**Background**
Steelwork shops weld beams, frames and tanks that are too large to bring to a robot cell, so the robot has to go to the seam. They need a ride-on vehicle that carries a six-axis arc-welding arm. One operator drives it to the work, sets it firm, teaches the path and lets it weld.

**Goals**
- Carry 8 kg at the tool, and load the last three axes with 16.1, 16.1 and 5.9 N m.
- Weld, with the torch level, 3.2 m above the floor and 1 m ahead of the bodywork.
- Repeat a taught path within 0.2 mm.
- Weld at 400 A.
- Travel without mains at 8 km/h or more, climb a 10% ramp, and run 20 minutes at full speed on one charge.

**Constraints**
- Ready to travel: at most 3.2 m long, 1.8 m wide and 1.85 m high, at most 2,000 kg, with 80 mm of ground clearance.
- Work on floors that are out of level by 40 mm.
- Supply: three-phase 380 V from a 63 A outlet, connected load 26.8 kW.
- Take 229 mm gas bottles, ISO 544 S200 wire spools, and 12-inch wheels with four studs on a 100 mm circle.
- Bear 1,000 N on the seat and on every step, 1,000 N down and 500 N forward on the driver's handhold, 400 N rearward on the rear one, and 800 N under the bottle.
- The arm must not run with a driver aboard, nor the vehicle travel with the arm out.
- Indoors, with spatter and grinding dust. Cables must not catch on the work.
- Sixty a year, at a middle price for industrial robots.
- The maker is a special-machinery builder that cuts, bends, welds, machines and paints. Foundries, forges, moulders, printing bureaus, and drive and hydraulics suppliers are within reach.

---

**What the seam and the shop doors ask**

1. **Height against reach.** The arm has 840 mm from shoulder to elbow, then 1,100 mm along the forearm with a 195 mm offset, so the wrist reaches 840 + √(1,100² + 195²) = 1,957 mm from the shoulder. Folded, the shoulder stands at 1,235 mm and the elbow's cover tops out at 1,681 mm.
   - *Fixed pedestal.* Raised until the folded arm fills the 1.85 m allowance, its shoulder stands at 1,404 mm. One metre ahead its wrist reaches 3,201 mm with the arm dead straight, which leaves next to nothing to follow a seam.
   - *Longer arm.* This loads the first three joints more and makes the vehicle easier to tip.
   - *Chosen: a lift under the arm.* It rises 940 × sin 37.5° = 572 mm.

2. **Parallelogram, not a column.** The arm stands over the front beam, whose top is at 292 mm. With all the height allowance spent, a column has about 660 mm there. A 500 mm stroke leaves some 160 mm of guide overlap, and slideways exposed to spatter. Two levels of links, with pins 300 mm apart, keep the arm upright on plain bushes.

3. **Driver beside the lift.** A seat in line with the cabinet adds its 524 mm to the 2,911 mm folded length, and 3,435 mm is too long. The seat therefore goes on the left and the batteries and gas bottle on the right, for a width of 1,615 mm.

4. **Two supplies.** At 400 A and about 34 V the arc takes 13.6 kW. Four 12 V, 86 Ah batteries hold 4.1 kWh, or 18 minutes of arc at best. Batteries therefore drive travel and hydraulics, and mains feeds the welding.

**Standing still on a bad floor**

5. **Four hydraulic jacks.** Tyres would let the torch sway. Each 63 mm jack gives 3,117 mm² × 16 N/mm² = 50 kN, against a whole vehicle of 17.5 kN. The feet travel 200 mm. The front ones start 140 mm up, which leaves 60 mm for the floor.

6. **Weight at the back.** The front jacks stand 363 mm behind the front axle, so the arm overhangs them. Welder and transformer sit at about x = 1,840 mm and hold down 126 kg × 1.477 m = 186 kg m. The arm at full forward reach is estimated at 150 kg m. This is the layout's main trade-off, and tipping must be tested. If a jack goes light in that test, ballast must go on the rear beam, where each 10 kg holds down 17 kg m.

7. **Frame.** Two 60 × 100 × 6 mm S355 hollow sections carry a 15 mm deck. With the full weight spread between the jacks, bending is 17.5 kN × 1.79 m / 8 = 3.9 kN m, or about 48 N/mm² in the rails.

**Raising the arm**

8. **One 63 mm cylinder.** Its lever about the rear pivot is 389 mm lowered and 422 mm raised. At 160 bar it gives at least 19 kN m. Even 500 kg at the front pivots needs only 4.6 kN m. A load-holding valve locks it.

9. **Pins.** The 50 mm pins are hardened 42CrMo4 in sintered bushes 50 mm long. If one pivot took the cylinder's whole 50 kN, each of its two bushes would see 10 N/mm². Keys stop the pins turning in their flanges, and shims set the end play.

**Torque at six joints**

10. Motor and reducer against need:
    - **J1:** 4.8 N m × 109 = 525 N m, used to 420 N m. Its axis is upright, so on a level vehicle it only accelerates the arm.
    - **J2:** 8 N m × 129 = 1,032 N m, and the reducer, rated at 784 N m, is used to 760 N m. Full reach needs an estimated 570 N m, or about 770 N m if the links come out as heavy as the tipping sum allows; to be tested.
    - **J3:** 3.2 N m × 126 = 403 N m, used to 245 N m. With its centre 205 mm beyond the wrist, where it loads J5 with 16.1 N m, the payload takes 8 × 9.81 × 1.32 = 104 N m, and an estimated 18 kg of forearm about 125 N m.
    - **J4:** 65 N m against 16.1 N m.
    - **J5:** 17 N m against 16.1 N m, a thin margin, from which the wrist head's own weight still has to come. J6's 0.83 kg reducer alone, some 70 mm out, takes 0.6 N m.
    - **J6:** 13 N m against 5.9 N m.

11. **A motor built into the turret.** Under its cover J2 has 139 mm. The housed J1 servo is already 145 mm long and gives only 4.8 N m. A frameless stator and rotor in a turned housing, with brake and encoder, take 138 mm.

**Keeping cables off the work**

12. **Hollow wrist.** A torch cable outside the wrist would catch on the steelwork. The 18 mm cable runs through the forearm and J6 instead. The price is that the torch would meet the forearm at the ends of J5, so the controller holds J5 to 140° each way of straight, where the bare wrist has 180°.

13. **Elsewhere.** The motor cables of J3 to J6, welding lead and gas hose rise through the waist and follow the upper arm in open clips. They wind on a smooth drum at the elbow. Under the spine's cover the arm's loom lies in a snake that the rising lift draws out.

**Driving it**

14. A 48 V, 4 kW motor drives the rear axle through 28:1. The wheels turn at 627°/s, and on 508 mm tyres that is 10 km/h. A 10% ramp with 2% rolling drag needs 2.1 kN, or 532 N m at the wheels, against 900 N m peak. The rated 330 N m holds about 5% continuously. The ends of a slot in the deck stop the steering arm at full lock.

15. **Interlocks.** A safety controller runs the arm only with the seat empty and four jacks bearing. It allows travel only with jacks up, lift down, arm stowed and mains off. The seat switch misses anyone on a step or beside the arm, so scanners or a gated fence that cover both must also stop it while it welds by itself. Where scanners can see past the steelwork, or how a fence's gate joins the stop circuit, has to be worked out. The model below still lacks this, the cable guards, the cabinet's filters and any ballast; the first three and a passed tipping test must come before its release.

**Making sixty a year**

- **Frame and lift:** mostly S355, sawn or laser-cut and welded. Pivot seats and the arm's seat are machined after welding, because welding moves them.
- **Bodywork:** mostly 2 and 3 mm DC01, laser-cut, bent and powder-coated, with no press tools.
- **Arm castings:** sand-cast, since sixty a year cannot pay for dies. The base is grey iron, the turret ductile iron, and upper arm, elbow and wrist carrier A356 to spare the joints. All need draft and machining stock, and all but the turret need cores.
- **Arm covers and cable guides:** PA12 powder printing, which needs no mould. The turret cover, elbow cover and spool case take their screws in inserts.
- **Lift pins, kingpins and the wrist's cross shaft:** 42CrMo4 bar with hardened and ground running surfaces.
- **Bought:** motors (except J2's housing, shield and shaft), reducers, belts, bevel gears, axle, wheels, steering box, cylinders, power pack, welder, controller, torch and feeder.

**Assembly and service**

1. Weld, machine and paint the frame, carriage and spine.
2. Fit steering, then pin and shim the lift.
3. Fit axle and jacks, then the cabinet, so that its weight is aboard before the arm.
4. Fit hydraulics, batteries, the lift's prop, steps, driver's place and wheels.
5. Build the arm from base to torch, hoist it onto two dowels and bolt it down.
6. Test earthing, stops, interlocks and tipping.

With the lift up, the J1 motor comes out downward through the carriage floor. Before anyone works under it, a steel prop must hold the lift, since a valve alone may leak or be opened. The prop is a 285 mm channel, screwed to the deck under the seat. With the battery isolator off, it goes from the driver's side round the piston rod, which then stands 290 mm bare, and a screw behind the rod keeps it there. The lift's 4.6 kN m / 0.389 m = 12 kN presses on 300 mm² of its end with about 40 N/mm². Six screws free the rear panel, and the welder's sockets lie behind it.

**Check against the brief**

- Wrist torques: J4 and J6 met on ratings. J5 isn't shown: the whole head's weight must be added, and a stronger reducer fitted if the sum passes 17 N m. Payload 8 kg: J2 and J3 may have little or no margin at full reach, to be tested. If the weighed links overload either, they must be lightened or its reducer enlarged.
- Seam at 3.2 m, 1 m ahead: met, 3.5 m.
- Path within 0.2 mm: to be tested.
- 400 A: met, with a 500 A source at 35% duty.
- Speed: met, 10 km/h. Ramp: met at peak torque.
- 20 minutes' travel: about 28 minutes at 100 A if the batteries give 55% of their capacity; to be tested.
- Size: met, 2,911 × 1,615 × 1,681 mm.
- Mass: met, 1,780 kg.
- Clearance: not shown. The rear feet are 100 mm up on unloaded tyres, which may squash by 20 mm at most. If the maker's loaded radius is under 234 mm, the rear feet must sit higher.
- Floor: met, 60 mm.
- Supply: 63 A met, as welder and transformer draw 41 + 12 = 53 A. That is 35 kVA, so the 26.8 kW depends on the power factor, which has to be worked out and is to be tested.
- Bottle, spool and wheels: met, with a 229 mm strap, room for the 200 × 55 mm spool, and 12-inch rims with four studs on 100 mm.
- Handholds: the front bar sees 1,000 N × 241 mm / 1,045 mm³ = 231 N/mm² with the load at mid-grip, and the rear hoop about 22 N/mm². Both bars hold; the dash behind the one and the step's plate under the other are to be tested.
- Bottle foot: met, about 39 N/mm².
- Rear step arms: met, about 74 N/mm². Rear tread plate, seat pan and side treads: to be tested.
- Interlocks: missed, as they are provided for the seat but not yet for the steps; the seat's are to be tested.
- Dust and spatter: gears run in closed grease rooms; sealing to be tested. The cabinet's cooling slots have no filters in the model yet; these must be added and the airflow worked out.
- Cables: missed. Those at the wrist run inside it, but the torch cable is open to the side where it bends. The wire's conduit hangs free, with an estimated 50 mm to spare in the farthest pose. It must be led in guides along the upper arm, and a cover that clears the torch must close the wrist's open side. The conduit needs bends of 200 mm radius, too wide for the elbow's drum, so its slack at the first three joints has to be worked out, and may cost feeding force and some of their travel.
- Price: not costed; bought units and castings must be priced before release.

One more weak spot remains. With the arm folded, the nozzle can meet the turret within J5's allowed range, so taught paths must avoid it, and the controller still needs a barred zone there that also covers jogging.

design.py (build123d, millimetres) builds the pieces and their assembly, and ends with product, the parts list, where each made piece names the folder of its shop programs. Its other words: bodies: what moves as one, the first standing still; joins: how the copies of a body hold; joints: a tree, each at 0 in the pose drawn; stops: copies that meet at the end of a range; loops: pins that close a linkage; couples: gears, screws, belts and cables; rolls: how it runs on the floor; cables: drawn only; order: each copy with the way it comes from, and how far; show: about six seconds of the product at work; along: threaded on before the wire is fixed; carries: the load of its use; yearly: how many are made in a year; spec: the ratings, loads, sizes and flows of such a product; drives: what moves each axis; tools: tool points with their payload. Part 1 of 8:

FILE: design.py
"""Wheeled welding robot: a ride-on carrier with a parallelogram lift and a six-axis hollow-wrist arm.

x runs to the rear from the front axle, y to the driver's right, z up from the floor. Pieces of the carrier are
built about the front axle, links of the arm about their own joint, round pieces about their own axis.
"""
import math
from bisect import bisect
from functools import cache
from itertools import accumulate

from build123d import *


# ================================================================ Sizes of the arm
ARM_X, ARM_SEAT = 32, 785
J2_AHEAD, J2_HIGH = 75, 450
UPPER_ARM, ELBOW_OFFSET, FOREARM = 840, 195, 1100
UPPER_ARM_RISE = 10.5  # degrees above the level, folded back
DRAFT = 1.2
CAST_WALL, COVER_WALL = 9, 3

# Servo motors: frame, length, shaft, shaft's length, key's width, spigot, bolt circle, screw
SERVOS = {"J1": (100, 145, 19, 36, 6, 80, 115, 8), "J3": (80, 165, 16, 32, 5, 70, 90, 6),
          "J4": (60, 112, 14, 25, 5, 50, 70, 5), "Wrist": (40, 98, 8, 27, 3, 30, 46, 3)}
SERVO_SOCKETS = {"J1": (0, 40), "J3": (180, 42), "J4": (270, 56), "Wrist": (270, 26)}  # the side that the keyed socket faces, and how far it lies behind the flange
J3_PLUG_HOLE, WRIST_PLUG, WRIST_WINDOW = 36, (13, 16), 35  # in line with J3's socket; height and length of the wrist motors' angled plugs, and the top of the window that they pass
# J2's motor is built from parts, as no housed servo of its torque is short enough for the turret's cover. Heights are along its shaft, from its flange
J2_HOUSING = (131, 162, 10, 110, 145)  # diameter, flange and its thickness, spigot, bolt circle
J2_STATOR, J2_ROTOR_BORE, J2_STACK, J2_WINDINGS = (115, 88), 72, (-69, -19), 7  # outside and inside; the windings stand out at both ends of the stack
J2_BEARINGS = {"front": (25, 47, 12, -11), "rear": (20, 42, 12, -85)}  # 6005 and 6004: bore, outside, width, place
J2_SHIELD, J2_BRAKE, J2_ENCODER = (-87, -79), (103, 43, 19), (58, 8)  # the shield's faces; diameters and lengths, and the brake's bore
J2_SHAFT, J2_KEY, J2_KEYS = (22, 40), (6, 6, 18), (28, -98)  # the end that drives the reducer; the keys there and in the brake
# Reducers: flange (diameter, thickness), its screws (circle, count, thread), spigot and nose (diameter, length),
# output (diameter, height over the seat), input (bore, diameter, length under the seat)
REDUCERS = {"J1": ((222, 14), (204, 8, 8), (182, 20), (182, 38), (160, 48), (57, 70, 55)),
            "J2": ((189, 18), (174, 12, 8), (158, 18), (158, 44), (136, 56), (22, 34, 20)),
            "J3": ((133, 16), (122, 12, 5), (110, 12), (110, 40), (94, 50), (16, 26, 15)),
            "Wrist": ((90, 4), (81, 8, 3), (72, 8), (72, 9), (64, 12), (21.02, 28, 16)),
            "J6": ((90, 4), (81, 8, 3), (72, 12), (72, 15), (64, 18), (21, 28, 19))}
J1_GEARS, GEAR_THINNING = (2, 22, 74), 0.04  # module, teeth on the motor, teeth on the reducer; each gear's share of the backlash
# Timing belts: pitch, width, teeth on the motor's pulley, on the driven one and on the belt
BELTS = {"J4": (5, 9, 32, 48, 88), "J5": (3, 6, 28, 40, 265), "J6": (3, 6, 20, 40, 294)}
BELT_SPANS = {axis: (flat := pitch * (belt - (small + large) / 2) / 2) - (pitch * (large - small) / math.pi) ** 2 / (8 * flat) for axis, (pitch, _, small, large, belt) in BELTS.items()}
BELT_TAKE_UP = 4  # the length over which a motor slides in its slots
WHEEL_PILOTS = {"J1": 66, "J4": 40}
PINION_PLAY = 0.02  # pinion and pulleys slide on by hand, to spare the motors' bearings; a key drives them and retaining compound holds them
GUARD_TUBES = {"J1": (55, 2, 171), "J4": (35, 1, 150), "J6": (20, 0.5, 61)}  # diameter, wall, length; they keep the cables off the reducers' fast hollow shafts, and are borne at both ends
GUARD_PLAY = 0.3  # in the polyamide covers that bear the far ends of the J4 and J6 tubes
SEALS = {"J1": (55, 70, 8), "J6": (20, 26, 4), "Hub": (40, 52, 7)}  # radial shaft seals: shaft, bore, width
CABLE_WAY = 40  # the holes and eyes that the arm's harness passes
BEVELS, BEVEL_SPIRAL, BEVEL_SHIM = (1.5, 55, 41), 35, 0.3  # module, teeth on the cross shaft, teeth on the J6 reducer; a shim and a spacer, picked at fitting, set their mesh
INPUT_FLAT, RING_SEAT = 13.5, 6.8  # the flats on the wrist reducers' inputs, and the length of J6's. Pulley and ring bevel slide on by hand, so no press bears on a reducer
HEAD_PILOT = 2.2  # the cross shaft's bearing is pressed into the wrist head alone; as the head's pilot it then slides into a recess of this depth in the J5 reducer's output
HUB_PLAY = 0.04  # the J2 and J3 reducers' pilots (h7) in the upper arm's hubs
RATIOS = {"J1": 32.54, "J2": 129, "J3": 126, "J4": 50, "J5": 50, "J6": 30}

# Base, about J1 on the arm's seat
FOOT_HALF, FOOT_HIGH, FOOT_BOLTS = 172, 33, 145
FOOT_RELIEF, FOOT_GAPS = 14, ((-75, 85), (-100, 100))  # the foot stands on four pads
BASE_HALF, BASE_REAR, BASE_TOP, BASE_SHOULDER = 145, 178, 245, 118
NOSE_HALF, NOSE_FRONT, NOSE_TOP = 113, -216, 210
J1_SHELF, SHELF_THICK, J1_GEAR_Z, J1_GEAR_WIDE = 152, 10, 170, 20  # the shelf is the floor of the gears' closed grease room
J1_MOTOR_X = -J1_GEARS[0] * (J1_GEARS[1] + J1_GEARS[2]) / 2
COLLAR_D, COLLAR_STEP, COLLAR_NECK, COLLAR_TOP = 234, 33, 200, 55
PLUG_AT = (-50, 130)
CONDUIT_LOOP = (1290, 502)  # how far aft the wire's conduit loops: on the carrier, and behind the feeder. Forward poses draw this slack out
SPOOL_AT, SPOOL_CASE_D, SPOOL_CASE_Y = (-32, 196), 226, (150, 214)
SPOOL_FACE, SPOOL_FELT, FELT_SQUEEZE, FELT_ROOM = 71, (51, 68, 8), 0.8, 0.25  # the spool's outer face, from the base; its brake ring's bore, outside and thickness; the ring's room a side in the lid's groove
WIRE_OUTLET, CONDUIT_D, CONDUIT_BEND = (125, 88, 43.5), 8, 200  # the case's snout: aft of, below and along the spool's axis; the wire's conduit

# Turret, about J1 on the arm's seat
TURRET_D, TURRET_FOOT, TURRET_DECK = 190, 293, 319
TURRET_R, TURRET_CHEEK, TURRET_COVER_Y = 108, (36, 68), -106
TURRET_BRACE = [(-96, 304), (60, 304), (60, 326), (34, 400), (-150, 360), (-150, 340)]  # it carries the cheek, and grips the deck out to its front rim
TURRET_MARK = (-58, 561)  # the top of the pad from which J2's zero is set
ARM_INNER, ARM_OUTER = 115, 203  # faces of the upper arm, to the right of J1

# Upper arm: x from J2 to J3, y across, z along the joints toward the left
UPPER_ARM_EDGES = [(0, -88, 88, 68), (60, -94, 76, 72), (120, -101, 48, 82), (190, -107, 20, 88), (270, -113, 2, 88), (420, -120, -12, 84),
                   (570, -117, -6, 80), (690, -106, 14, 72), (770, -88, 44, 64), (840, -66, 66, 60)]
UPPER_ARM_WALL, HUB_WALL = 8, 26
CORE_HOLES, CORE_HOLE_D = [(419, -64), (687, -45)], 56
HUBS = {0: (92, 72, "J2"), UPPER_ARM: (70, 66, "J3")}  # radius, thickness, reducer
HUB_OPENINGS = {0: 122, UPPER_ARM: 86}
ARM_CLIPS = [(200, -62, -205), (715, -58, -188)]
ARM_PADS, ARM_PAD = [((225, -85), -5), ((618, -82), 12)], (72, 24, 3, 48)  # for the user's fittings: place and slant; length, width, height and the holes' pitch

# Elbow, about J3
ELBOW_HUB_D, ELBOW_Y, J3_MOTOR_Y, J3_POCKET_D = 142, (-36, 71), 50, 120
J4_FRONT, J4_SEAT, J4_REAR, J4_PLATE = -238, -205, -136, 10
J4_RING_D, J4_BORE, J4_INPUT_D = 134, 37, 60
J4_MOTOR = (-BELT_SPANS["J4"] / math.sqrt(2), ELBOW_OFFSET - BELT_SPANS["J4"] / math.sqrt(2))
J4_GEAR_X, J4_GEAR_WIDE, ELBOW_BACK = -122.5, 12, -103
FEEDER_X, FEEDER, FEEDER_OUTLET = ELBOW_BACK + 1, (106, -36, 44, -58, 50), 5  # its length, its sides, and the wire's place across J4
ELBOW_FACETS = [(40, 78), (8, 98), (-52, 98), (-100, 30), (-156, -40), (-156, -128), (-122, -164), (-50, -164), (-42, -110), (20, -84), (66, -56), (82, 0), (72, 46)]
ELBOW_COVER_LIP = (ELBOW_Y[0] + 2, 110)  # the cover ends beside the neck in an upright lip: its face and its top
ELBOW_COVER_EDGE = [(-180, 45), (-180, 35), (-188, 24), (-199, 15), (-215, 2), (-216, -12), (-220, -24), (-225, -35), (-225, -60), (-228, -68), (-236, -74), (-260, -74), (-260, 45)]  # in plan: where it runs out on the barrel, its rim is cut back to a land
J3_COVER = (-62, 66, -47, 47, -130)
J3_RANGE, J3_DRUM = (-100, 355), (148, 62, 113.5)  # the drum on which the harness winds: diameter and ends
HARNESS_D, J3_CLAMP, J3_GUIDE = 32, (96, 95, 37), (122, 151)  # the elbow's eye: radius, direction, y; the upper arm's: radius, y

# Forearm and wrist, about the wrist's centre
TUBE_D, TUBE_WALL, TUBE_FLANGE = 114, 5, 8
CARRIER_TAB = (43, 27, 2)  # length, width and height, under the left screw of the socket
CARRIER_END, CARRIER_D, CARRIER_SOCKET, SCOOP_END, SCOOP_HOLE = 457, 122, 28, 284, 58
CARRIER_FACE, CARRIER_INNER, WRIST_INNER, WRIST_R, SIDE_COVER_Y = 66, 40, 51, 50, 88
SIDE_COVER_BOSS = 13  # it walls each screw's counterbore off from the belts
J5_SEAT, WRIST_MOTOR_Y, WRIST_MOTOR_Z = 58, 56, -12
WRIST_POCKET, WRIST_SEAM = (76, 46), 108  # in the side arm's inner face: place and height, and the place of the grooves
BELT_Y, WRIST_SHOULDER = (67, 76), 1.5  # the J5 pulley is pushed home against a shoulder of the reducer's input
WRIST_MOTORS = [math.sqrt(BELT_SPANS[axis] ** 2 - WRIST_MOTOR_Z ** 2) for axis in ("J5", "J6")]
HEAD_PLATE, HEAD_RING_D, HEAD_RING = (37.5, 46), 96, (-46, -77)
HEAD_COVER_Y, HEAD_COVER_Z, J6_SEAT, HEAD_BEARING_SEAT, HEAD_BORE = 22, -32, -67, (20.99, 3), 18.5
TOOL_FLANGE_D, TOOL_FLANGE, TOOL_SKIRT, TORCH_MOUNT, TORCH_BODY = 82, 23, 7, 77, 103
TORCH_BALL, TORCH_CABLE = (22, 21), (18, 65)  # the ball on which the torch tips: radius, and depth inside the mount; the cable's diameter and least bend
J5_STRAIGHT, J5_SWING = 90, 180  # J5's angle with the flange in line with the forearm, and the bare wrist's travel each way from there
TORCH_SWING = 140  # J5's travel each way with the torch and its cable fitted
NECK_D, NECK_STRAIGHT, NECK_BEND, NECK_END, NOZZLE_LONG = 16, 100, 20, 42, 78
NECK_TUBE, NECK_SEAT, NECK_KEY = (5, 50), (53, 80, 86), 6.5  # wall and bend; the neck's tail and collar along the torch body; its flat
CROSS_SHAFT, SHAFT_COLLAR, SHAFT_FLATS = (11.99, 26, 83), (14, 48, 68), (5.3, 11.8, 7.9)  # diameter and ends of shaft and collar; the flats' height and lengths


# ================================================================ Sizes of the carrier
WHEELBASE, AXLE_Z = 1730, 254
TYRE_D, TYRE_WIDE, RIM_D, RIM_WIDE = 508, 145, 305, 114  # 145/70 R12 on a 4.5J x 12 rim
HUB_FACE, WHEEL_OFFSET, STUD_CIRCLE, HUB_PILOT = 575, 35, 100, 60  # four M12 studs on PCD 100
HUB_SHOULDERS, TAPER_BEARING = (-29, 3), (25, 52, 13, 16.25)  # 30205: bore, outside, cup's width, whole width
HUB_BACK = -54  # the seal is flush with it
STUB_THREAD, STUB_HEAD = (16, 1.5, 25.5), (50, 10)  # diameter, pitch, length; the head behind the knuckle's web, with an 8 mm fillet all round
CASTLE_NUT, SPLIT_PIN = (13, 19, 22, 4.5), (4, 32, 3.6, 7.1)  # DIN 935: hexagon's height, height, crown, slots; ISO 1234: hole, length, shank, eye
KINGPIN_Y, KINGPIN_D, LUG_THICK, KNUCKLE_WEB, KNUCKLE_PLAY = 470, 20, 15, (37, 49), 0.1
KINGPIN_SHIM, KINGPIN_SHIMS = (28, 2), 2  # outside and thickness; they lie on the upper bush, and are picked at fitting to leave the knuckle its play at each end
KINGPIN_BUSH, PIVOT_BUSH = (26, 12, 32, 3), (60, 45, 70, 5)  # ISO 2795 flanged bushes: outside, length under the flange, the flange's diameter and thickness
TIE_ARM, DRAG_ARM, ROD_END_REACH = (125, -48), 140, 38
PITMAN_AT, PITMAN_WIDE, STEERING_RANGE, STEERING_RATIO = (565, 310), 30, (-24, 30), 14
STEERING_WHEEL_AT, STEERING_WHEEL_D, COLUMN_TILT = (725, -465, 880), 387, 10
AXLE_RATIO, HALF_SHAFT_D, MOTOR_AT, MOTOR_D, MOTOR_Y, GEAR_CASE_Y = 28, 35, (1865, 345), 170, -200, (30, 125)
PEDALS, PEDAL_REST, PEDAL_TRAVEL = [(875, -403), (875, -527)], 30, 15

# Frame; hollow sections are (width, height, wall)
RAIL, FRONT_BEAM, POST, BEARER, STEP_ARM = (60, 100, 6), (80, 80, 6), (60, 60, 4), (60, 80, 5), (40, 40, 5)
RAIL_X, RAIL_Y, RAIL_TOP, DECK_THICK = (-120, 2030), 165, 212, 15
RAIL_LOW, DECK = RAIL_TOP - RAIL[1], RAIL_TOP + DECK_THICK
FRONT_BEAM_HALF, REAR_BEAM_Z, JACK_PAD = 425, 200, (47, 15)
CROSS_MEMBERS, SHELF_BEARERS, SHELF_BEARER_END, JACK_RIB_X = (330, 600, 1335), (600, 1050), 790, 462
DECK_X, DECK_LEFT, DECK_RIGHT, SHELF_X, SHELF_EDGE = (300, 1500), -620, 575, (445, 1185), 870
NOSE_BOX_X, NOSE_BOX_HALF, NOSE_BOX_TOP = (-145, 80), 169, 527
NOSE_FACE, NOSE_Z, NOSE_FLARE = -233, (190, 457), (-128, 340, 390)
FRONT_JACK, REAR_JACK, JACK_STROKE, JACK_LONG, JACK_ROD = (363, 418), (2152, 534), 200, 260, 40
FRONT_JACK_D, REAR_JACK_D, REAR_JACK_Z, FOOT_D, FOOT_THICK, FRONT_FOOT_Z, REAR_FOOT_Z = 75, 82, 154, 138, 24, 140, 100
STEP_X, STEP_HALF, STEP_Z, STEP_THICK, HOOP_X, HOOP_HALF, HOOP_TOP, HOOP_D = (2092, 2544), 344, (148, 203), 4, 2500, 280, 405, 34

# Lift
PIVOT_X, PIVOT_Z, LIFT_ANGLE = (395, 1335), (335, 635), 37.5
SPINE_HALF, SPINE_TOP, SPINE_THICK, SPINE_BEND, SPINE_OVERHANG, LOBE_Z, WAIST_Z = 230, 785, 12, 21, 130, 523, 603
LINK_THICK, LINK_WIDE, LINK_HUB_D = 25, 110, 180
PIN_D, PIVOT_TUBE_D, PIVOT_TUBE_BORE, PIVOT_TUBE_HALF = 50, 90, 56, 196
PIVOT_FIT, PIVOT_SHIM, PIVOT_PLAY = 0.04, 0.5, 0.02  # the pin is ground so much under its size (f7); the shims are picked at fitting to leave that play at each end
PIVOT_BUSH_OVER = (0.06, 0.06)  # bore (E7) and outside (r7) as sold; pressing in closes the bore by 0.05, which leaves 0.05 of play on the pin
PIVOT_FACING, PIVOT_KEY = (174, 2.5), (14, 9, 20, 5.5)  # the seats milled into the welded spine's walls; the key that keeps each pin from turning in its flanges, and its depth in the pin
FLANGE_D, FLANGE_THICK, FLANGE_HUB, FLANGE_SPIGOT, FLANGE_BOLTS, PIVOT_CAP = 170, 16, 24, 80, 140, (64, 8)
CHEEK_Y, MAST_THICK, CARRIAGE_THICK, CARRIAGE_FRONT, CARRIAGE_SEAM, CARRIAGE_FLOOR = 120, 20, 15, -156, -110, 542
CYLINDER_FOOT, CYLINDER_EYE, CYLINDER_PIN_D, CYLINDER_LUG, EYE_LUG_HALF, SPINE_RIB = (600, 265), (905, 700), 30, (18, 20), 60, (12, 70)
CYLINDER_CLOSED, CYLINDER_STROKE = 530, 280  # the cylinder's own ends stop the lift
LIFT_PROP, PROP_AT = (285, 48, 52, 5), (1002, -558)  # length, width, height and thickness; where it is stowed on the deck, under the seat
PEDESTAL_HALF, PEDESTAL_THICK, PEDESTAL_CORNER, BAND_Z = 188, 25, 24, (674, 775)
PEDESTAL_FACING = 1.5  # taken off the plate after welding
COVER_X, COVER_HALF, COVER_RIDGE = (405, 1300), (165, 140), (98, 831)
JUNCTION_AT, JUNCTION_BOX = (975, 690), (220, 150, 32)
SPINE_CABLE_HOLES, LOOMS, LOOM_CLAMP, LOOM_CLAMP_X = (540, 1170), ((-20, 22), (15, 24)), (30, 74, 36, 21), 1010  # a loom is (y, diameter); the clamp's length, width, height and eyes' height

# Bodywork
SHEET = 2
LID_PLAY = 1.5  # all round between a lid and its box; a foam washer of 2 mm fills it at each screw
MUDGUARD_R, MUDGUARD_LIP, MUDGUARD_TAIL, MUDGUARD_Y, MUDGUARD_THICK = 285, 25, 139, (476, 607), 3
FRONT_GUARD_R = 294  # it clears the steered tyre by 10 at full lock
LAMP_BLOCK_X, LAMP_BLOCK_HALF, LAMP_BLOCK_TOP, LAMP_AT, LAMP = (-49, 72), 75, 577, (12, 540), (150, 89, 48)
LAMP_RISER = (58, NOSE_BOX_HALF + 6)  # where the lamps' leads come up
CONSOLE_Y, FOOTWELL_X, FOOTWELL_TOP = (-600, -330), 490, 410
DASH_BACK, DASH_FOOT = 740, (36, 21)  # the sides' rear edge; the width of their feet, and the line of the screws in them
COWL_LINE, DASH_LINE = [(243, 482), (246, 549), (337, 774), (594, 799)], [(597, 800), (652, 822), (767, 763), (762, 700)]
HANDLE_AT, HANDLE_Y, HANDLE_D, HANDLE_FLANGE = (564, 739), -660, 22, (64, 8)
SIDE_WALL_X, SIDE_WALL_Y, SIDE_WALL_TOP = (510, 1266), -625, 440
TREADS, TREAD_LONG, TREAD_Z, TREAD_EDGE, HOOK_X = (535, 972), 290, 165, -700, (854, 925)
SKIRT_LINE, SKIRT_Y = [(62, RAIL_TOP), (0, RAIL_TOP), (0, 165), (37, 128)], (-612, 860)
FRONT_SKIRT, REAR_SKIRT, RIGHT_SKIRT = (452, 793), (796, 1425), (469, 1163)
SEAT_X, SEAT_Y, SEAT_BEAM_Y, SEAT_BEAM_END, PAN_Z, SEAT_TOP, HEADREST_TOP = (1035, 1395), (-745, -340), -350, 1490, (525, 573), 1232, 1488
BATTERY_BOX_X, BATTERY_BOX_Y, BATTERY_BOX_TOP, BATTERY_BOX_CORNER = (455, 1175), (585, 865), 548, 35
BATTERY, BATTERY_PAD = (168, 259, 215), (110, 44, 30)  # BCI group 24, and the foam pads that wedge the four in their box
PACK_BOX_AT, PACK_BOX, FUSE_BOX_AT, FUSE_BOX = (809, 438), (181, 140, 613), (1355, -487), (55, 73, 118)  # half length, half width, height
REST_AT, REST_D, REST_Z, REST_PLATES, GUARD_HALF, GUARD_Z = (1309, 507), 50, (129, 1252), (RAIL_TOP - 12, 598), 77, (186, 625)
BOTTLE_D, BOTTLE_Y, STRAP_Z, HORN_TOP, SADDLE_HALF, SADDLE_THICK = 229, 190, (1236, 1296), 1322, 75, 6  # the rest takes a 229 mm gas bottle
REST_FOOT = (140, 12, 15)  # its width, the plate on which the bottle stands, and the heel and toe that hold the bottle's base
REST_WALL, HANDLE_BEND, HOOP_BEND = 4, (0, 40), (2.5, 80)  # the tubes' walls and bends; the handle is solid bar

# Cabinet
CABINET_X, CABINET_HALF, PLINTH_HALF, PLINTH_Z, BEARER_X = (1500, 2028), 602, 610, (541, 582), (1543, 1992)
BEARER_CAP, PLINTH_SHIM = 8, 3  # the plinth is lowered over the bearers with this room a side; shims, picked to suit, then fill it at the screws
KNEE_X, SHELF_Z, CABINET_TOP, PARTITION_Y, CONSOLE_HALF = 1690, 893, 1300, 411, 400
DOOR_OUTLINE = [(1546, 612), (1998, 612), (1998, 1279), (1714, 1279), (1714, 880)]
DOOR_HINGE_X, DOOR_HINGE_Z, DOOR_SWING, LATCH_AT = 2003, (670, 1215), 120, (1757, 940)
STAND_LINE = [(1498, SHELF_Z), (1498, 838), (1549, 746), (1549, 687), (1502, PLINTH_Z[1])]
HOOD_X, HOOD_LINE = (1705, 2045), [(-519, 1300), (-558, 1300), (-600, 1258), (-600, 1100), (-625, 1078), (-625, 897)]
HOOD_NOTCH, ROOF_PLUGS, ROOF_PLUG_D = (1977, 62, 75), [(1745, 470), (1745, 565)], 25  # the pendant's cable leaves by the notch: place, width, height; spare cable ways in the cabinet's roof
HOOD_HINGES, BULKHEAD_X, REAR_HOOD = (1766, 1979), 1700, (2148, 897, 1218, 1262)
CONTROLLER_X, CONTROLLER = 1535, (320, 474, 400)
PENDANT_AT, PENDANT, GAS_HOLE = (1830, -470), (190, 60, 290), (1920, 816)
BOARD, BOARD_HOLES, BOARD_AT = (100, 70, 1.6), (90, 60), (1925, 1050)
# Units on the cabinet's partition: place (x, z), width, height, depth
ELECTRICS = {"Traction controller": ((1830, 720), 212, 155, 75), "Charger": ((1856, 900), 240, 130, 70), "Converter": ((1790, 1050), 110, 80, 40), "Arc sensor": ((1790, 1117), 110, 44, 30),
             "Switchgear": ((1856, 1190), 230, 90, 85), "Safety controller": ((1980, 690), 78, 130, 80), "Branch fuses": ((1880, 610), 110, 40, 50)}

# ================================================================ Features
ADD, CUT, KEEP = Mode.ADD, Mode.SUBTRACT, Mode.INTERSECT
RIGHT, LEFT, UP, DOWN, AFT, FORE = (0, 1, 0), (0, -1, 0), (0, 0, 1), (0, 0, -1), (1, 0, 0), (-1, 0, 0)
HANDS = (-1, 1)


def polar(r, degrees, centre=(0, 0)):
    return centre[0] + r * math.cos(math.radians(degrees)), centre[1] + r * math.sin(math.radians(degrees))


def circle_of(d, count, start=0, centre=(0, 0)):
    return [polar(d / 2, start + 360 * k / count, centre) for k in range(count)]


def grid(us, vs):
    return [(u, v) for u in us for v in vs]


def row(start, pitch, count):
    return [start + pitch * k for k in range(count)]


def facing(at, way, x=None):
    """The plane through a point that looks along way."""
    return Plane(at, x_dir=x or (RIGHT if abs(Vector(way).normalized().X) > 0.9 else tuple(Vector(AFT) - Vector(way).normalized() * Vector(way).normalized().X)), z_dir=way)


def place(at, way=UP, x=None):
    return facing(at, way, x).location


def shape(points):
    """A sketch from its corners (u, v) or (u, v, radius)."""
    edges, ends = [], []
    for before, here, after in zip([points[-1], *points], points, [*points[1:], points[0]]):
        p = Vector(*here[:2])
        if len(here) > 2 and here[2]:
            a, b = (Vector(*before[:2]) - p).normalized(), (Vector(*after[:2]) - p).normalized()
            half = math.radians(a.get_angle(b)) / 2
            ends.append((p + a * (here[2] / math.tan(half)), p + (a + b).normalized() * (here[2] / math.sin(half) - here[2]), p + b * (here[2] / math.tan(half))))
        else:
            ends.append((p,))
    for here, after in zip(ends, [*ends[1:], ends[0]]):
        if len(here) == 3:
            edges.append(Edge.make_three_point_arc(*here))
        if (after[0] - here[-1]).length > 1e-6:
            edges.append(Edge.make_line(here[-1], after[0]))
    return Face(Wire(edges))


def rect(u0, u1, v0, v1, r=0):
    return shape([(u0, v0, r), (u1, v0, r), (u1, v1, r), (u0, v1, r)])


def octagon(u0, u1, v0, v1, c, r=0):
    return shape([(u, v, r) for u, v in ((u0 + c, v0), (u1 - c, v0), (u1, v0 + c), (u1, v1 - c), (u1 - c, v1), (u0 + c, v1), (u0, v1 - c), (u0, v0 + c))])


def drawn_in(points, by):
    """The corners of an anticlockwise polygon, with each side moved inward."""
    ways = [(Vector(b) - Vector(a)).normalized() for a, b in zip(points, [*points[1:], points[0]])]
    return [tuple(Vector(p) + Vector(UP).cross(a + b) * (by / (1 + a.dot(b))))[:2] for p, a, b in zip(points, [ways[-1], *ways], ways)]


def disc(d, centre=(0, 0)):
    return Face(Wire.make_circle(d / 2, Plane((*centre, 0))))


def hexagon(flats):
    return shape(circle_of(flats / math.cos(math.pi / 6), 6))


def slot(centre, length, width, angle=0, round_ends=True):
    return Pos(*centre) * Rot(0, 0, angle) * rect(-length / 2, length / 2, -width / 2, width / 2, width / 2 if round_ends else 0)


def hull(*circles):
    """The sketch that wraps circles (u, v, radius), given anticlockwise."""
    runs = []
    for a, b in zip(circles, [*circles[1:], circles[0]]):
        out = math.degrees(math.atan2(b[1] - a[1], b[0] - a[0]) - math.acos((a[2] - b[2]) / math.dist(a[:2], b[:2])))
        runs.append((out, polar(a[2], out, a), polar(b[2], out, b), b))
    edges = []
    for (out, start, end, b), after in zip(runs, [*runs[1:], runs[0]]):
        edges += [Edge.make_line(start, end), Edge.make_three_point_arc(end, polar(b[2], out + (after[0] - out) % 360 / 2, b), after[1])]
    return Face(Wire(edges))


def raise_on(plane, sketches, a, b, mode=ADD):
    """Extrudes sketches between two heights over a plane."""
    sketches = sketches if isinstance(sketches, list) else [sketches]
    add([Solid.extrude(plane.offset(a) * s, plane.z_dir * (b - a)) for s in sketches], mode=mode, clean=mode == ADD)


def plan(sketches, z0, z1, mode=ADD):
    """Extrudes sketches in (x, y) from z0 to z1."""
    raise_on(Plane.XY, sketches, z0, z1, mode)


def side(sketches, y0, y1, mode=ADD):
    """Extrudes sketches in (x, z) from y0 to y1."""
    raise_on(Plane.XZ, sketches, -y0, -y1, mode)


def front(sketches, x0, x1, mode=ADD):
    """Extrudes sketches in (y, z) from x0 to x1."""
    raise_on(Plane.YZ, sketches, x0, x1, mode)


def turned(profile, on=Plane.XY, mode=ADD):
    """Revolves a profile (radius, height) about a plane's normal."""
    revolve(on * (Plane.XZ * shape(profile)), Axis(on.origin, on.z_dir), mode=mode)


def sleeve(bore, d, z0, z1, c=0.5):
    """The profile of a ring or pin with chamfered edges."""
    r0, r1 = bore / 2, d / 2
    inner = [(r0 + c, z1), (r0, z1 - c), (r0, z0 + c), (r0 + c, z0)] if bore else [(0, z1), (0, z0)]
    return [(r1 - c, z0), (r1, z0 + c), (r1, z1 - c), (r1 - c, z1), *inner] if c else [(r0, z0), (r1, z0), (r1, z1), (r0, z1)]


def box_tube(w, h, wall, length):
    """Hollow section along x from 0, w wide and h high about its middle."""
    front(rect(-w / 2, w / 2, -h / 2, h / 2, 2 * wall), 0, length)
    front(rect(wall - w / 2, w / 2 - wall, wall - h / 2, h / 2 - wall, wall), 0, length, CUT)


def bent_tube(points, d, wall, radius):
    """A tube through points, with bends of one radius."""
    points, edges = [Vector(p) for p in points], []
    last = points[0]
    for before, p, after in zip(points, points[1:], points[2:]):
        a, b = (before - p).normalized(), (after - p).normalized()
        half = math.radians(a.get_angle(b)) / 2
        start, end = p + a * (radius / math.tan(half)), p + b * (radius / math.tan(half))
        edges += [Edge.make_line(last, start), Edge.make_three_point_arc(start, p + (a + b).normalized() * (radius / math.sin(half) - radius), end)]
        last = end
    ring = Face(disc(d).outer_wire(), [disc(d - 2 * wall).outer_wire()]) if wall else disc(d)
    sweep(facing(points[0], points[1] - points[0]) * ring, Wire([*edges, Edge.make_line(last, points[-1])]))


def folded(t, inside, *panels, r=None, seam=0.2):
    """Sheet metal from the corners of its flat faces. The metal lies on the side of the first face that inside points to.
    Each further face is bent from the first earlier one along whose edge it lies; other edges that meet are seams."""
    r = r or t
    loops = [[Vector(*p[:3]) for p in panel] for panel in panels]
    radii = [[p[3] if len(p) > 3 else 0 for p in panel] for panel in panels]
    sides = lambda k: list(zip(loops[k], [*loops[k][1:], loops[k][0]]))
    normal = lambda k: sum((a.cross(b) for a, b in sides(k)), Vector()).normalized()

    def meeting(j, k):
        for m, (a, b) in enumerate(sides(j)):
            u = (b - a).normalized()
            for n, (c, d) in enumerate(sides(k)):
                low, high = sorted(((c - a).dot(u), (d - a).dot(u)))
                if max((c - a).cross(u).length, (d - a).cross(u).length) < 0.01 and min(high, (b - a).length) - max(low, 0) > 1:
                    return m, n, (d - c).dot(u) > 0

    if normal(0).dot(Vector(inside)) > 0:
        loops[0].reverse(), radii[0].reverse()
    back, folds = [[0] * len(loop) for loop in loops], []
    for k in range(1, len(loops)):
        parent, *seams = [j for j in range(k) if meeting(j, k)]
        if meeting(parent, k)[2]:
            loops[k].reverse(), radii[k].reverse()
        for j in (parent, *seams):
            m, n, _ = meeting(j, k)
            a, b = sides(j)[m]
            angle, outer = math.radians(normal(j).get_angle(normal(k))), normal(j).cross(normal(k)).dot(b - a) > 0
            back[j][m] = back[k][n] = (r + t * outer) * math.tan(angle / 2) if j == parent else t * outer * math.tan(angle / 2) + seam
            if j == parent:
                folds.append((j, m, k, n, angle, outer))
    solids, trimmed = [], []
    for k in range(len(loops)):
        n, lines = normal(k), [(a, (b - a).normalized()) for a, b in sides(k)]
        lines = [(a + n.cross(u) * s, u) for (a, u), s in zip(lines, back[k])]
        trimmed.append([a + u * ((b - a).cross(v).dot(n) / u.cross(v).dot(n)) for (a, u), (b, v) in zip([lines[-1], *lines], lines)])
        flat = Plane(loops[k][0], x_dir=lines[0][1], z_dir=n)
        solids.append(Solid.extrude(flat * shape([(*tuple(flat.to_local_coords(p))[:2], q) for p, q in zip(trimmed[k], radii[k])]), n * -t))
    for j, m, k, n, angle, outer in folds:
        a, b = trimmed[j][m], trimmed[j][(m + 1) % len(trimmed[j])]
        u, out = (b - a).normalized(), normal(j)
        low, high = sorted((trimmed[k][i % len(trimmed[k])] - a).dot(u) for i in (n, n + 1))
        a, b = a + u * max(low, 0), a + u * min(high, (b - a).length)
        edge = Face(Wire.make_polygon([a, b, b - out * t, a - out * t]))
        solids.append(Solid.revolve(edge, math.degrees(angle), Axis(a - out * (r + t), u) if outer else Axis(a + out * r, -u)))
    add(solids[0].fuse(*solids[1:], tol=1e-4) if folds else solids[0])


def at_x(x, points):
    return [(x, *p) for p in points]


def at_y(y, points):
    return [(p[0], y, *p[1:]) for p in points]


def at_z(z, points):
    return [(*p[:2], z, *p[2:]) for p in points]


def corners(u0, u1, v0, v1):
    return [(u0, v0), (u1, v0), (u1, v1), (u0, v1)]


def run(line, lay, a, b):
    """The faces of a bent strip: a line of points, drawn from a to b along the axis of lay (at_x, at_y or at_z)."""
    return [[*lay(a, [p, q]), *lay(b, [q, p])] for p, q in zip(line, line[1:])]


# ---------------------------------------------------------------- Screws and their holes
PITCH = {2.5: 0.45, 3: 0.5, 4: 0.7, 5: 0.8, 6: 1, 8: 1.25, 10: 1.5, 12: 1.75, 16: 2}
TAP_DRILL = {2.5: 2.05, 3: 2.5, 4: 3.3, 5: 4.2, 6: 5, 8: 6.8, 10: 8.5, 12: 10.2, 16: 14}
CLEARANCE = {2.5: 2.9, 3: 3.4, 4: 4.5, 5: 5.5, 6: 6.6, 8: 9, 10: 11, 12: 13.5, 16: 17.5}
COUNTERBORE = {3: 6.5, 4: 8.5, 5: 9.5, 6: 11, 8: 14.5, 10: 17.5, 12: 19.5, 16: 26}
CAP, BUTTON, HEX = "ISO4762", "ISO7380", "ISO4017"
HEADS = {CAP: {2.5: (4.5, 2.5, 2), 3: (5.5, 3, 2.5), 4: (7, 4, 3), 5: (8.5, 5, 4), 6: (10, 6, 5), 8: (13, 8, 6), 10: (16, 10, 8), 12: (18, 12, 10), 16: (24, 16, 14)},
         BUTTON: {3: (5.7, 1.65, 2), 4: (7.6, 2.2, 2.5), 5: (9.5, 2.75, 3), 6: (10.5, 3.3, 4), 8: (14, 4.4, 5)},
         HEX: {8: (13, 5.3, 0), 10: (16, 6.4, 0), 12: (18, 7.5, 0), 16: (24, 10, 0)}}


class Screws:
    """A pattern of like screws. Their heads bear at the points and face along way; grip is what they clamp."""

    def __init__(self, kind, d, length, grip, way, points):
        self.kind, self.d, self.length, self.grip = kind, d, length, grip
        self.seats = [facing(p, way) for p in points]

    def moved(self, *frames):
        other = Screws(self.kind, self.d, self.length, self.grip, UP, [])
        other.seats = [Plane(frame * seat.location) for frame in frames for seat in self.seats]
        return other

    def seen_from(self, frame):
        return self.moved(frame.inverse())

    def thread_depth(self):
        return math.ceil(self.length - self.grip + 1.25 * PITCH[self.d])

    def threads(self):
        return [{"male": False, "d": self.d, "pitch": PITCH[self.d], "from": tuple(s.offset(-self.grip).origin), "to": tuple(s.offset(-self.grip - self.thread_depth()).origin)} for s in self.seats]


def holes(seats, *steps):
    """Drills each seat; a step is (diameter, from, to), measured down from the seat."""
    for d, a, b in steps:
        add([Solid.make_cylinder(d / 2, b - a, s.offset(-b)) for s in seats], mode=CUT, clean=False)


def clear(*patterns, sunk=0):
    """Clearance holes, counterbored if sunk."""
    for p in patterns:
        holes(p.seats, (CLEARANCE[p.d], -0.5, p.grip + 0.5), *[(COUNTERBORE[p.d], -sunk, 0)] * bool(sunk))


def tap(*patterns, through=0):
    """Tapped holes: blind with the tap drill's run-out, or through a wall of that thickness."""
    for p in patterns:
        end = p.grip + (through + 0.5 if through else p.thread_depth())
        holes(p.seats, (p.d, p.grip - 0.5, end), *[(TAP_DRILL[p.d], end - 1, end + math.ceil(2 * PITCH[p.d]))] * (not through))


def inserts(*patterns):
    """Holes for heat-set inserts of 8 mm, with room for the screw's tip."""
    for p in patterns:
        holes(p.seats, (p.d + 1, p.grip - 0.5, p.grip + 12))


class Dowels:
    """Dowel pins in a joint face. Three fifths of each are pressed into the lower piece; the rest stands out along way."""

    def __init__(self, d, length, way, points):
        self.d, self.length, self.sunk = d, length, 0.6 * length
        self.seats = [facing(p, way) for p in points]

    def moved(self, frame):
        other = Dowels(self.d, self.length, UP, [])
        other.seats = [Plane(frame * seat.location) for seat in self.seats]
        return other


DOWEL_FIT = (-0.01, 0.02)  # the reamed holes in which a dowel is pressed, and slides
DOWEL_SLOT, SLOT_START = 2, 1.5  # the slot for a second locator is so much longer than wide, and its start hole so much under the dowel


def dowel_seats(dowels, deep=0):
    holes(dowels.seats, (dowels.d + DOWEL_FIT[0], -0.5, deep or dowels.sunk))


def dowel_hole(dowels, deep):
    """The round hole for the first of two dowels."""
    holes(dowels.seats[:1], (dowels.d + DOWEL_FIT[1], -deep, 0.5))


class DowelSlot:
    """The slot for the last of some dowels. It points at the piece's first locator, so it clocks the piece and leaves the distance between the two free."""

    def __init__(self, dowels, first=None):
        seat = dowels.seats[-1]
        self.mouth = Plane(seat.origin, x_dir=Vector(first or dowels.seats[0].origin) - seat.origin, z_dir=seat.z_dir)
        self.wide, self.start, self.deep = dowels.d + DOWEL_FIT[1], dowels.d - SLOT_START, dowels.length - dowels.sunk + 1
        self.long = self.wide + DOWEL_SLOT

    def cut(self, through=0):
        raise_on(self.mouth, slot((0, 0), self.long, self.wide), -0.5, self.deep, CUT)
        if through:
            holes([self.mouth], (self.start, -through, 0))


@cache
def make_dowel(d, length):
    with BuildPart() as part:
        turned(sleeve(0, d, 0, length, d / 10))
    return part.part


@cache
def make_seal(name):
    """A radial shaft seal that stands on z = 0, with its lip toward +z."""
    shaft, bore, wide = SEALS[name]
    r0, r1, t = shaft / 2, bore / 2 + 0.02, (bore - shaft) / 8
    with BuildPart() as part:
        turned([(r0 + t, 0), (r1, 0), (r1, wide), (r1 - t, wide), (r1 - t, t), (r0 + 2 * t, t), (r0 + 1.5 * t, 0.85 * wide), (r0 + 0.5 * t, 0.85 * wide), (r0, 0.7 * wide), (r0, 0.6 * wide)])
    return part.part


CLINCH = {4: (5.4, 7.9, 2), 5: (6.4, 8.7, 2), 6: (8.7, 11, 4)}  # shank, body, the body's height


def clinch(*patterns, t=SHEET):
    """Holes for self-clinching nuts in sheet."""
    for p in patterns:
        holes(p.seats, (CLINCH[p.d][0], p.grip - 0.5, p.grip + t + 0.5))


@cache
def make_clinch_nut(d):
    shank, body, high = CLINCH[d]
    with BuildPart() as part:
        turned([(d / 2, -0.9), (shank / 2, -0.9), (shank / 2, 0), (body / 2, 0), (body / 2, high), (d / 2, high)])
    return part.part


@cache
def make_stud(d, low, high):
    with BuildPart() as part:
        turned(sleeve(0, d, low, high))
    return part.part


WASHER = 1.6


@cache
def make_large_washer():
    return make_ring(6.4, 18, WASHER)


@cache
def make_insert():
    with BuildPart() as part:
        turned(sleeve(5, 6, -8, 0, 0))
    return part.part


@cache
def make_screw(kind, d, length):
    head, high, key = HEADS[kind][d]
    with BuildPart() as part:
        turned([(0, 0), (0, -length), (0.42 * d, -length), (d / 2, 0.08 * d - length), (d / 2, 0)])
        if kind == HEX:
            plan(hexagon(head), 0, high)
        else:
            crown = [(head / 2, 0.9 * high), (0.45 * head, high)] if kind == CAP else [(head / 2, 0.15 * high), (0.42 * head, 0.55 * high), (0.36 * d + 0.4, high)]
            turned([(0, 0), (head / 2, 0), *crown, (0, high)])
            plan(hexagon(key), 0.45 * high, high, CUT)
    return part.part


@cache
def make_nut(d, thin=False, nylon=0):
    high = d / 2 if thin else NUT_HIGH[d]
    with BuildPart() as part:
        plan(hexagon(NUT_FLATS[d]), 0, high)
        if nylon:
            plan(disc(0.9 * NUT_FLATS[d]), high, high + nylon)
        plan(disc(d), 0, high + nylon, CUT)
    return part.part


NUT_HIGH, NUT_FLATS = {5: 4.7, 6: 5.2, 10: 8.4, 12: 10.8}, {5: 8, 6: 10, 10: 16, 12: 18, 16: 24}


@cache
def make_ring(bore, d, width):
    """A bearing ring, bush, seal or spacer that stands on z = 0."""
    with BuildPart() as part:
        turned(sleeve(bore, d, 0, width, 0))
    return part.part


@cache
def make_key(wide, high, long):
    """A parallel key with round ends: it stands on x = 0 and lies along z."""
    with BuildPart() as part:
        front(slot((0, 0), long, wide, 90), 0, high)
    return part.part


def gear_teeth(module, teeth, backlash=GEAR_THINNING):
    """The sketch of an involute spur gear of 20 degrees, with a tooth on +x."""
    pitch = module * teeth / 2
    base, tip, root = pitch * math.cos(math.radians(20)), pitch + module, pitch - 1.25 * module
    involute = lambda r: math.degrees(math.tan(a := math.acos(base / max(r, base))) - a)
    half = lambda r: 90 / teeth - math.degrees(backlash / 2 / pitch) + involute(pitch) - involute(r)
    low, edges = max(root, base), []
    flank = (low, (low + tip) / 2, tip)
    for a in row(0, 360 / teeth, teeth):
        edges += [Edge.make_three_point_arc(*(polar(r, a - half(r)) for r in flank)), Edge.make_line(polar(tip, a - half(tip)), polar(tip, a + half(tip))),
                  Edge.make_three_point_arc(*(polar(r, a + half(r)) for r in flank[::-1]))]
        gap = [polar(low, a + half(low)), polar(root, a + half(low)), polar(root, a + 360 / teeth - half(low)), polar(low, a + 360 / teeth - half(low))]
        edges += [Edge.make_line(p, q) for p, q in zip(gap, gap[1:]) if math.dist(p, q) > 1e-6]
    return Face(Wire(edges))

# ---------------------------------------------------------------- Sculpted bodies, lofted through rows
def section(x, y0, y1, z0, z1, n, mid, slope, side):
    """The outline across X at x: y0 to y1 wide at height mid, z0 to z1 high. n: 2 an ellipse, 3 full, 6 nearly square; (above, below) if they differ. Both halves lean in from mid by slope, the draft."""
    y, half, edges = (y0 + y1) / 2, (y1 - y0) / 2, []
    for high, power in zip((z1 - mid, z0 - mid), n if isinstance(n, tuple) else (n, n)):
        if abs(high) < 1e-6:
            edges.append(Edge.make_line((x, y1, mid), (x, y0, mid)))
            continue
        lean = min(slope * abs(high), 0.6 * half)
        turns = [k * math.pi / 400 for k in range(401)]
        rise = [abs(math.sin(t)) ** (2 / power) if 0 < k < 400 else 0 for k, t in enumerate(turns)]
        fine = [Vector(x, y + (half - lean * r) * math.copysign(abs(math.cos(t)) ** (2 / power), math.cos(t)), mid + high * r) for t, r in zip(turns, rise)]
        run = [0, *accumulate((b - a).length for a, b in zip(fine, fine[1:]))]
        spots = [(bisect(run, s := run[-1] * k / 12) - 1, s) for k in range(1, 12)]
        points = [fine[0], *(fine[i] + (fine[i + 1] - fine[i]) * ((s - run[i]) / (run[i + 1] - run[i])) for i, s in spots), fine[-1]]
        ways = [Vector(0, -lean, way * high).normalized() * (run[-1] / 12) for way in (1, -1)]
        edges.append(Edge.make_spline(points, ways, parameters=list(range(13)), scale=False))
    return Wire([edges[side < 0], Edge.make_line((x, y0, mid), (x, y1, mid))] if side else edges)


def rounded(s, depth, how):
    """Rows that close the end s over depth: a "dome", a barrel about "y" or "z" (which narrows at its tip, for draft), or "flat" with an edge of that radius."""
    x, y0, y1, z0, z1, n, mid = s
    y, out = (y0 + y1) / 2, []
    for f in (0.12, 0.2, 0.3, 0.4, 0.5, 0.6, 0.7, 0.8, 0.87, 0.93, 0.97, 0.99, 1):
        fy, fz = {"dome": (f, f), "y": (1, f), "z": (f, 1 - (1 - f) ** 4 * 1.3), "flat": (1, 1)}[how]
        edge = abs(depth) * (1 - f) * (how == "flat")
        out.append((x + depth * (1 - math.sqrt(1 - f * f)), y + (y0 - y) * fy + edge, y + (y1 - y) * fy - edge, mid + (z0 - mid) * fz + edge, mid + (z1 - mid) * fz - edge, n, mid))
    return out


def even(rows):
    """Rows at even steps, on curves that pass through the given ones and never overshoot them: a loft through uneven sections bulges."""
    flat = [(*r[:5], *(r[5] if isinstance(r[5], tuple) else (r[5], r[5])), r[6]) for r in rows]
    steps = [math.hypot(b[0] - a[0], max(abs(v - u) for u, v in zip(a[1:5], b[1:5]))) for a, b in zip(flat, flat[1:])]
    rates = [[(v - u) / h for u, v in zip(a, b)] for a, b, h in zip(flat, flat[1:], steps)]
    slopes = [rates[0], *([2 * p * q / (p + q) if p * q > 0 else 0 for p, q in zip(a, b)] for a, b in zip(rates, rates[1:])), rates[-1]]
    out, count = [], min(max(round(sum(steps) / 15), 20), 40)
    for i in range(count):
        s, k = i * sum(steps) / (count - 1), 0
        while k < len(steps) - 1 and s > steps[k]:
            s, k = s - steps[k], k + 1
        t, h = s / steps[k], steps[k]
        r = [(1 + 2 * t) * (1 - t) ** 2 * a + t * (1 - t) ** 2 * h * p + t * t * (3 - 2 * t) * b + t * t * (t - 1) * h * q for a, b, p, q in zip(flat[k], flat[k + 1], slopes[k], slopes[k + 1])]
        out.append((*r[:5], (r[5], r[6]), r[7]))
    return out


def laid(rows, wall, start, end, past):
    rows = [(*r[:5], r[5] if len(r) > 5 else 2.5, r[6] if len(r) > 6 else (r[3] + r[4]) / 2) for r in rows]
    if wall:
        slope = lambda k, i: (rows[min(k + 1, len(rows) - 1)][i] - rows[max(k - 1, 0)][i]) / (rows[min(k + 1, len(rows) - 1)][0] - rows[max(k - 1, 0)][0])
        rows = [(r[0], *(r[i] + wall * math.hypot(1, slope(k, i)) * (1 if i % 2 else -1) for i in range(1, 5)), *r[5:]) for k, r in enumerate(rows)]
    for way, how in ((1, start), (-1, end)):
        first, rest = (rows[0], rows[1:]) if way > 0 else (rows[-1], rows[-2::-1])
        first = (first[0] + way * (wall if how else -past * bool(wall)), *first[1:])
        rows = ((rounded(first, way * max(how[0] - wall, 1), how[1]) if how else [first]) + rest)[::way]
    return even(rows)


def body(rows, wall=0.0, start=None, end=None, side=0, past=1.0, draft=1.5, at=Plane.XY):
    """A smooth solid along X through rows (x, y0, y1, z0, z1, n, mid); n and mid may be left off; mid = z0 (a flat bottom) is for solid bodies with square or dome ends only.
    start, end: (depth, "dome", "y", "z" or "flat") closes that end inside the first or last x, round or with an edge radius, and the next row lies further in than depth; None cuts it square and leaves it open.
    With wall: the room inside, which runs past an open end. side: 1 or -1 gives only what lies above or below mid; a room then reaches 1 past it, so that a half shell is the one less the other. at: where X, Y and Z lie."""
    rows = [(*r[:6], r[6] - side * bool(wall)) for r in laid(rows, wall, start, end, past)]
    near = [(rows[max(k - 1, 0)], rows[min(k + 1, len(rows) - 1)]) for k in range(len(rows))]
    steep = [min(math.hypot(1, max(abs(b[1] - a[1]), abs(b[2] - a[2])) / (b[0] - a[0])), 4) for a, b in near]
    return Solid.make_loft([at * section(*r, math.tan(math.radians(draft)) * s, side) for r, s in zip(rows, steep)])


# ---------------------------------------------------------------- Sheet, sections and pins
def vents(plane, us, vs, length, width, angle=0, round_ends=False):
    """Cuts a grid of slots through a sheet that lies in a plane."""
    raise_on(plane, [slot(p, length, width, angle, round_ends) for p in grid(us, vs)], -4.5, 4.5, CUT)


def groups(start, pitch, count, step, each):
    return [u for first in row(start, pitch, count) for u in row(first, step, each)]


def tray(t, outline, top, low, seam=0.2):
    """A sheet with all its edges folded down."""
    folded(t, DOWN, at_z(top, outline), *run([*outline, outline[0]], at_z, top, low), seam=seam)


def along(a, b):
    """The plane of a strip's face between two points in (x, z): u runs from a to b, v along y."""
    way = Vector(b[0] - a[0], 0, b[1] - a[1]).normalized()
    return Plane((a[0], 0, a[1]), x_dir=way, z_dir=way.cross(Vector(RIGHT)))


def both_sides(y, t):
    """The places of two upright plates, t thick, whose inner faces lie at y."""
    return [Pos(0, -y - t, 0), Pos(0, y, 0)]


@cache
def make_section(section, length, screws=None):
    with BuildPart() as part:
        box_tube(*section, length)
        if screws:
            tap(screws, through=section[2])
    return part.part


@cache
def make_bush(bore, d, length, flange_d, flange):
    with BuildPart() as part:
        turned([(bore / 2, -length), (d / 2 - 0.5, -length), (d / 2, 0.5 - length), (d / 2, 0), (flange_d / 2, 0), (flange_d / 2, flange), (bore / 2 + 0.5, flange), (bore / 2, flange - 0.5)])
    return part.part


def end_bolt(z, way=UP, washer=5):
    """The bolt that seats a washer or cap on a pin's end at z."""
    return Screws(HEX, 12, 30 if washer > 5 else 25, washer, way, [(0, 0, z + way[2] * washer)])


@cache
def make_pin(d, length):
    """It hangs from z = 0 and is as long as its fork is wide."""
    with BuildPart() as part:
        turned(sleeve(0, d, -length, 0, 1))
        tap(end_bolt(0), end_bolt(-length, DOWN))
    return part.part


@cache
def make_pin_washer():
    with BuildPart() as part:
        plan(disc(36), 0, 5)
        plan(disc(CLEARANCE[12]), 0, 5, CUT)
    return part.part

def drafted(sketch, y0, y1, parting=0, mode=ADD):
    """Extrudes a sketch in (x, z) both ways from a casting's parting, with draft."""
    add(Solid.extrude_taper(Plane.XZ.offset(-parting) * sketch, Vector(0, y0 - parting, 0), DRAFT).fuse(Solid.extrude_taper(Plane.XZ.offset(-parting) * sketch, Vector(0, y1 - parting, 0), DRAFT)), mode=mode)


# ================================================================ Bought drive units of the arm
def servo_screws(axis, length):
    frame, *_, circle, d = SERVOS[axis]
    return Screws(CAP, d, length, frame // 10, DOWN, at_z(-(frame // 10), circle_of(circle, 4, 45)))


def servo_section(axis):
    frame, *_, circle, d = SERVOS[axis]
    return octagon(-frame / 2, frame / 2, -frame / 2, frame / 2, frame - math.sqrt(2) * (circle / 2 - HEADS[CAP][d][0] / 2 - 1), frame / 20)


def servo_socket(axis):
    """The middle of the socket's mouth, looking outward, and its width."""
    frame, (angle, behind) = SERVOS[axis][0], SERVO_SOCKETS[axis]
    return place((*polar(0.6 * frame + 5, angle), -behind), (*polar(1, angle), 0), UP), frame // 5 + 4


@cache
def make_servo_stator(axis):
    frame, length, shaft, _, _, spigot, _, _ = SERVOS[axis]
    mouth, wide = servo_socket(axis)
    with BuildPart() as part:
        plan(octagon(-frame / 2, frame / 2, -frame / 2, frame / 2, frame / 14), -(frame // 10), 0)
        plan(servo_section(axis), -0.6 * length, -(frame // 10))
        raise_on(Plane(mouth), rect(-wide / 2, wide / 2, -wide / 2, wide / 2, 2), -0.1 * frame - 6, 0)
        turned([(0, 0), (spigot / 2 - 0.02, 0), (spigot / 2 - 0.02, 2), (spigot / 2 - 0.5, 2.5), (0, 2.5)])
        plan(disc(0.56 * frame), -0.54 * length, -0.14 * length, CUT)
        plan(disc(shaft + 0.06), -length, 3, CUT)
        clear(servo_screws(axis, 20))
    return part.part


@cache
def make_servo_rotor(axis):
    frame, length, shaft, out, key, *_ = SERVOS[axis]
    with BuildPart() as part:
        turned(sleeve(0, shaft, -0.92 * length, out))
        plan(disc(0.56 * frame - 1), -0.54 * length + 0.3, -0.14 * length - 0.3)
        plan(disc(0.7 * frame), -0.69 * length, -0.66 * length)
        plan(rect(0, shaft / 2 + 0.4 * key, -key / 2, key / 2), 0.4 * out, out - 1)
    return part.part


@cache
def make_servo_brake(axis):
    frame, length, shaft, *_ = SERVOS[axis]
    with BuildPart() as part:
        plan(servo_section(axis), -0.83 * length, -0.6 * length)
        plan(disc(0.7 * frame + 1), -0.69 * length - 0.2, -0.66 * length + 0.2, CUT)
        plan(disc(shaft + 0.06), -length, 0, CUT)
    return part.part


@cache
def make_servo_encoder(axis):
    frame, length, shaft, *_ = SERVOS[axis]
    with BuildPart() as part:
        turned(sleeve(0, min(0.85 * frame, 80), -length, -0.83 * length, 1.5))
        plan(disc(shaft + 1), -0.93 * length, 0, CUT)
    return part.part


@cache
def make_wrist_plug():
    """It goes onto the socket before the motor goes in, and comes out of the window with it on the cable's slack."""
    (mouth, wide), (high, long) = servo_socket("Wrist"), WRIST_PLUG
    _, y, z = mouth.position
    with BuildPart() as part:
        side(rect(-wide / 2, long - wide / 2, z - wide / 2, z + wide / 2, 2), y - high, y)
    return part.part


def reducer_screws(axis, length):
    (_, thick), (circle, count, d), *_ = REDUCERS[axis]
    return Screws(CAP, d, length, thick, UP, at_z(thick, circle_of(circle, count, 180 / count)))


@cache
def make_reducer_case(axis):
    (flange, thick), _, (spigot, deep), (nose, high), (out, _), (_, shaft, _) = REDUCERS[axis]
    shaft += 2 * WRIST_SHOULDER * (axis == "Wrist")
    with BuildPart() as part:
        turned([(shaft / 2 + 0.1, -deep), (spigot / 2 - 0.5, -deep), (spigot / 2 - 0.02, 0.5 - deep), (spigot / 2 - 0.02, 0), (flange / 2, 0), (flange / 2, thick), (nose / 2, thick), (nose / 2, high),
                (out / 2 + 0.05, high), (out / 2 + 0.05, thick + 0.1), (out / 2 + 2.1, thick + 0.1), (out / 2 + 2.1, -0.1), (out / 2 + 0.05, -0.1), (out / 2 + 0.05, 1.5 - deep), (shaft / 2 + 0.1, 1.5 - deep)])
        clear(reducer_screws(axis, 20))
    return part.part


@cache
def make_reducer_output(axis):
    (_, thick), _, (_, deep), _, (out, top), (bore, shaft, _) = REDUCERS[axis]
    hollow = {"J1": GUARD_TUBES["J1"][0] + 0.1, "Wrist": HEAD_BORE, "J6": bore}.get(axis, 0) / 2
    pilot = (out - HUB_PLAY * (axis in HUB_CIRCLES)) / 2
    with BuildPart() as part:
        turned([(0.4 * out + 0.2, 2 - deep), (out / 2, 2 - deep), (out / 2, 0), (out / 2 + 2, 0), (out / 2 + 2, thick), (pilot, thick), (pilot, top - 0.5), (pilot - 0.5, top), (hollow, top), (hollow, top - 4),
                (shaft / 2 + 0.05, top - 4), (shaft / 2 + 0.05, 0.2), (0.4 * out + 0.2, 0.2)])
        if axis == "Wrist":
            plan(disc(bore), top - HEAD_PILOT, top, CUT)
        tap(OUTPUT_SCREWS[axis])
        if axis in OUTPUT_DOWELS:
            dowel_seats(OUTPUT_DOWELS[axis])
    return part.part


@cache
def make_reducer_input(axis):
    _, _, (_, deep), _, (out, top), (bore, shaft, below) = REDUCERS[axis]
    with BuildPart() as part:
        turned(sleeve(bore, shaft, -below, top - 4.5, 0))
        turned(sleeve(bore, 0.8 * out, 2 - deep, 0, 0))
        if axis in ("J2", "J3"):
            key = J2_KEY[0] if axis == "J2" else SERVOS[axis][4]
            plan(rect(0, bore / 2 + 0.4 * key + 0.2, -key / 2, key / 2), -below, top, CUT)
        if axis == "Wrist":
            shoulder = J5_SEAT - BELT_Y[0] + 0.9
            turned(sleeve(bore, shaft + 2 * WRIST_SHOULDER, shoulder, 2 - deep, 0))
            plan(rect(INPUT_FLAT, shaft, -shaft, shaft), -below, shoulder, CUT)
        if axis == "J6":
            raise_on(Plane(J6_REDUCER.inverse() * RING_BEVEL), rect(INPUT_FLAT, shaft, -shaft, shaft), -J6_INPUT_END, RING_SEAT - J6_INPUT_END, CUT)
        if axis == "J1":
            turned(sleeve(bore, 100, -below, 18 - below, 0))
            turned(sleeve(bore, WHEEL_PILOTS[axis] - 0.02, -below - 8, -below, 0))
            tap(J1_WHEEL_SCREWS.seen_from(J1_REDUCER))
    return part.part


@cache
def make_j4_reducer_case():
    with BuildPart() as part:
        turned([(J4_INPUT_D / 2 + 0.05, 0), (J4_RING_D / 2 - 0.5, 0), (J4_RING_D / 2 - 0.02, 0.5), (J4_RING_D / 2 - 0.02, 33), (48.05, 33), (48.05, 28.1), (52.1, 28.1), (52.1, 21.9), (48.05, 21.9), (48.05, 17), (42, 17), (42, 5), (J4_INPUT_D / 2 + 0.05, 5)])
        tap(J4_CASE_SCREWS.seen_from(J4_REDUCER))
    return part.part


@cache
def make_j4_reducer_output():
    hollow = GUARD_TUBES["J4"][0] / 2 + 0.05
    with BuildPart() as part:
        turned([(J4_INPUT_D / 2 + 0.05, 17.3), (48, 17.3), (48, 22), (52, 22), (52, 28), (48, 28), (48, 33.5), (J4_RING_D / 2, 33.5), (J4_RING_D / 2, 45), (45, 45), (45, 48), (hollow, 48), (hollow, 40), (J4_INPUT_D / 2 + 0.05, 40)])
        tap(TUBE_SCREWS.seen_from(J4_REDUCER))
    return part.part


@cache
def make_j4_reducer_input():
    with BuildPart() as part:
        turned(sleeve(J4_BORE, J4_INPUT_D, J4_SEAT - J4_GEAR_X, 39.5, 0))
        turned(sleeve(J4_BORE, 83.6, 5.3, 17, 0))
        turned(sleeve(J4_BORE, WHEEL_PILOTS["J4"] - 0.02, J4_SEAT - J4_GEAR_X - 6, 0, 0))
        tap(J4_WHEEL_SCREWS.seen_from(J4_REDUCER))
    return part.part
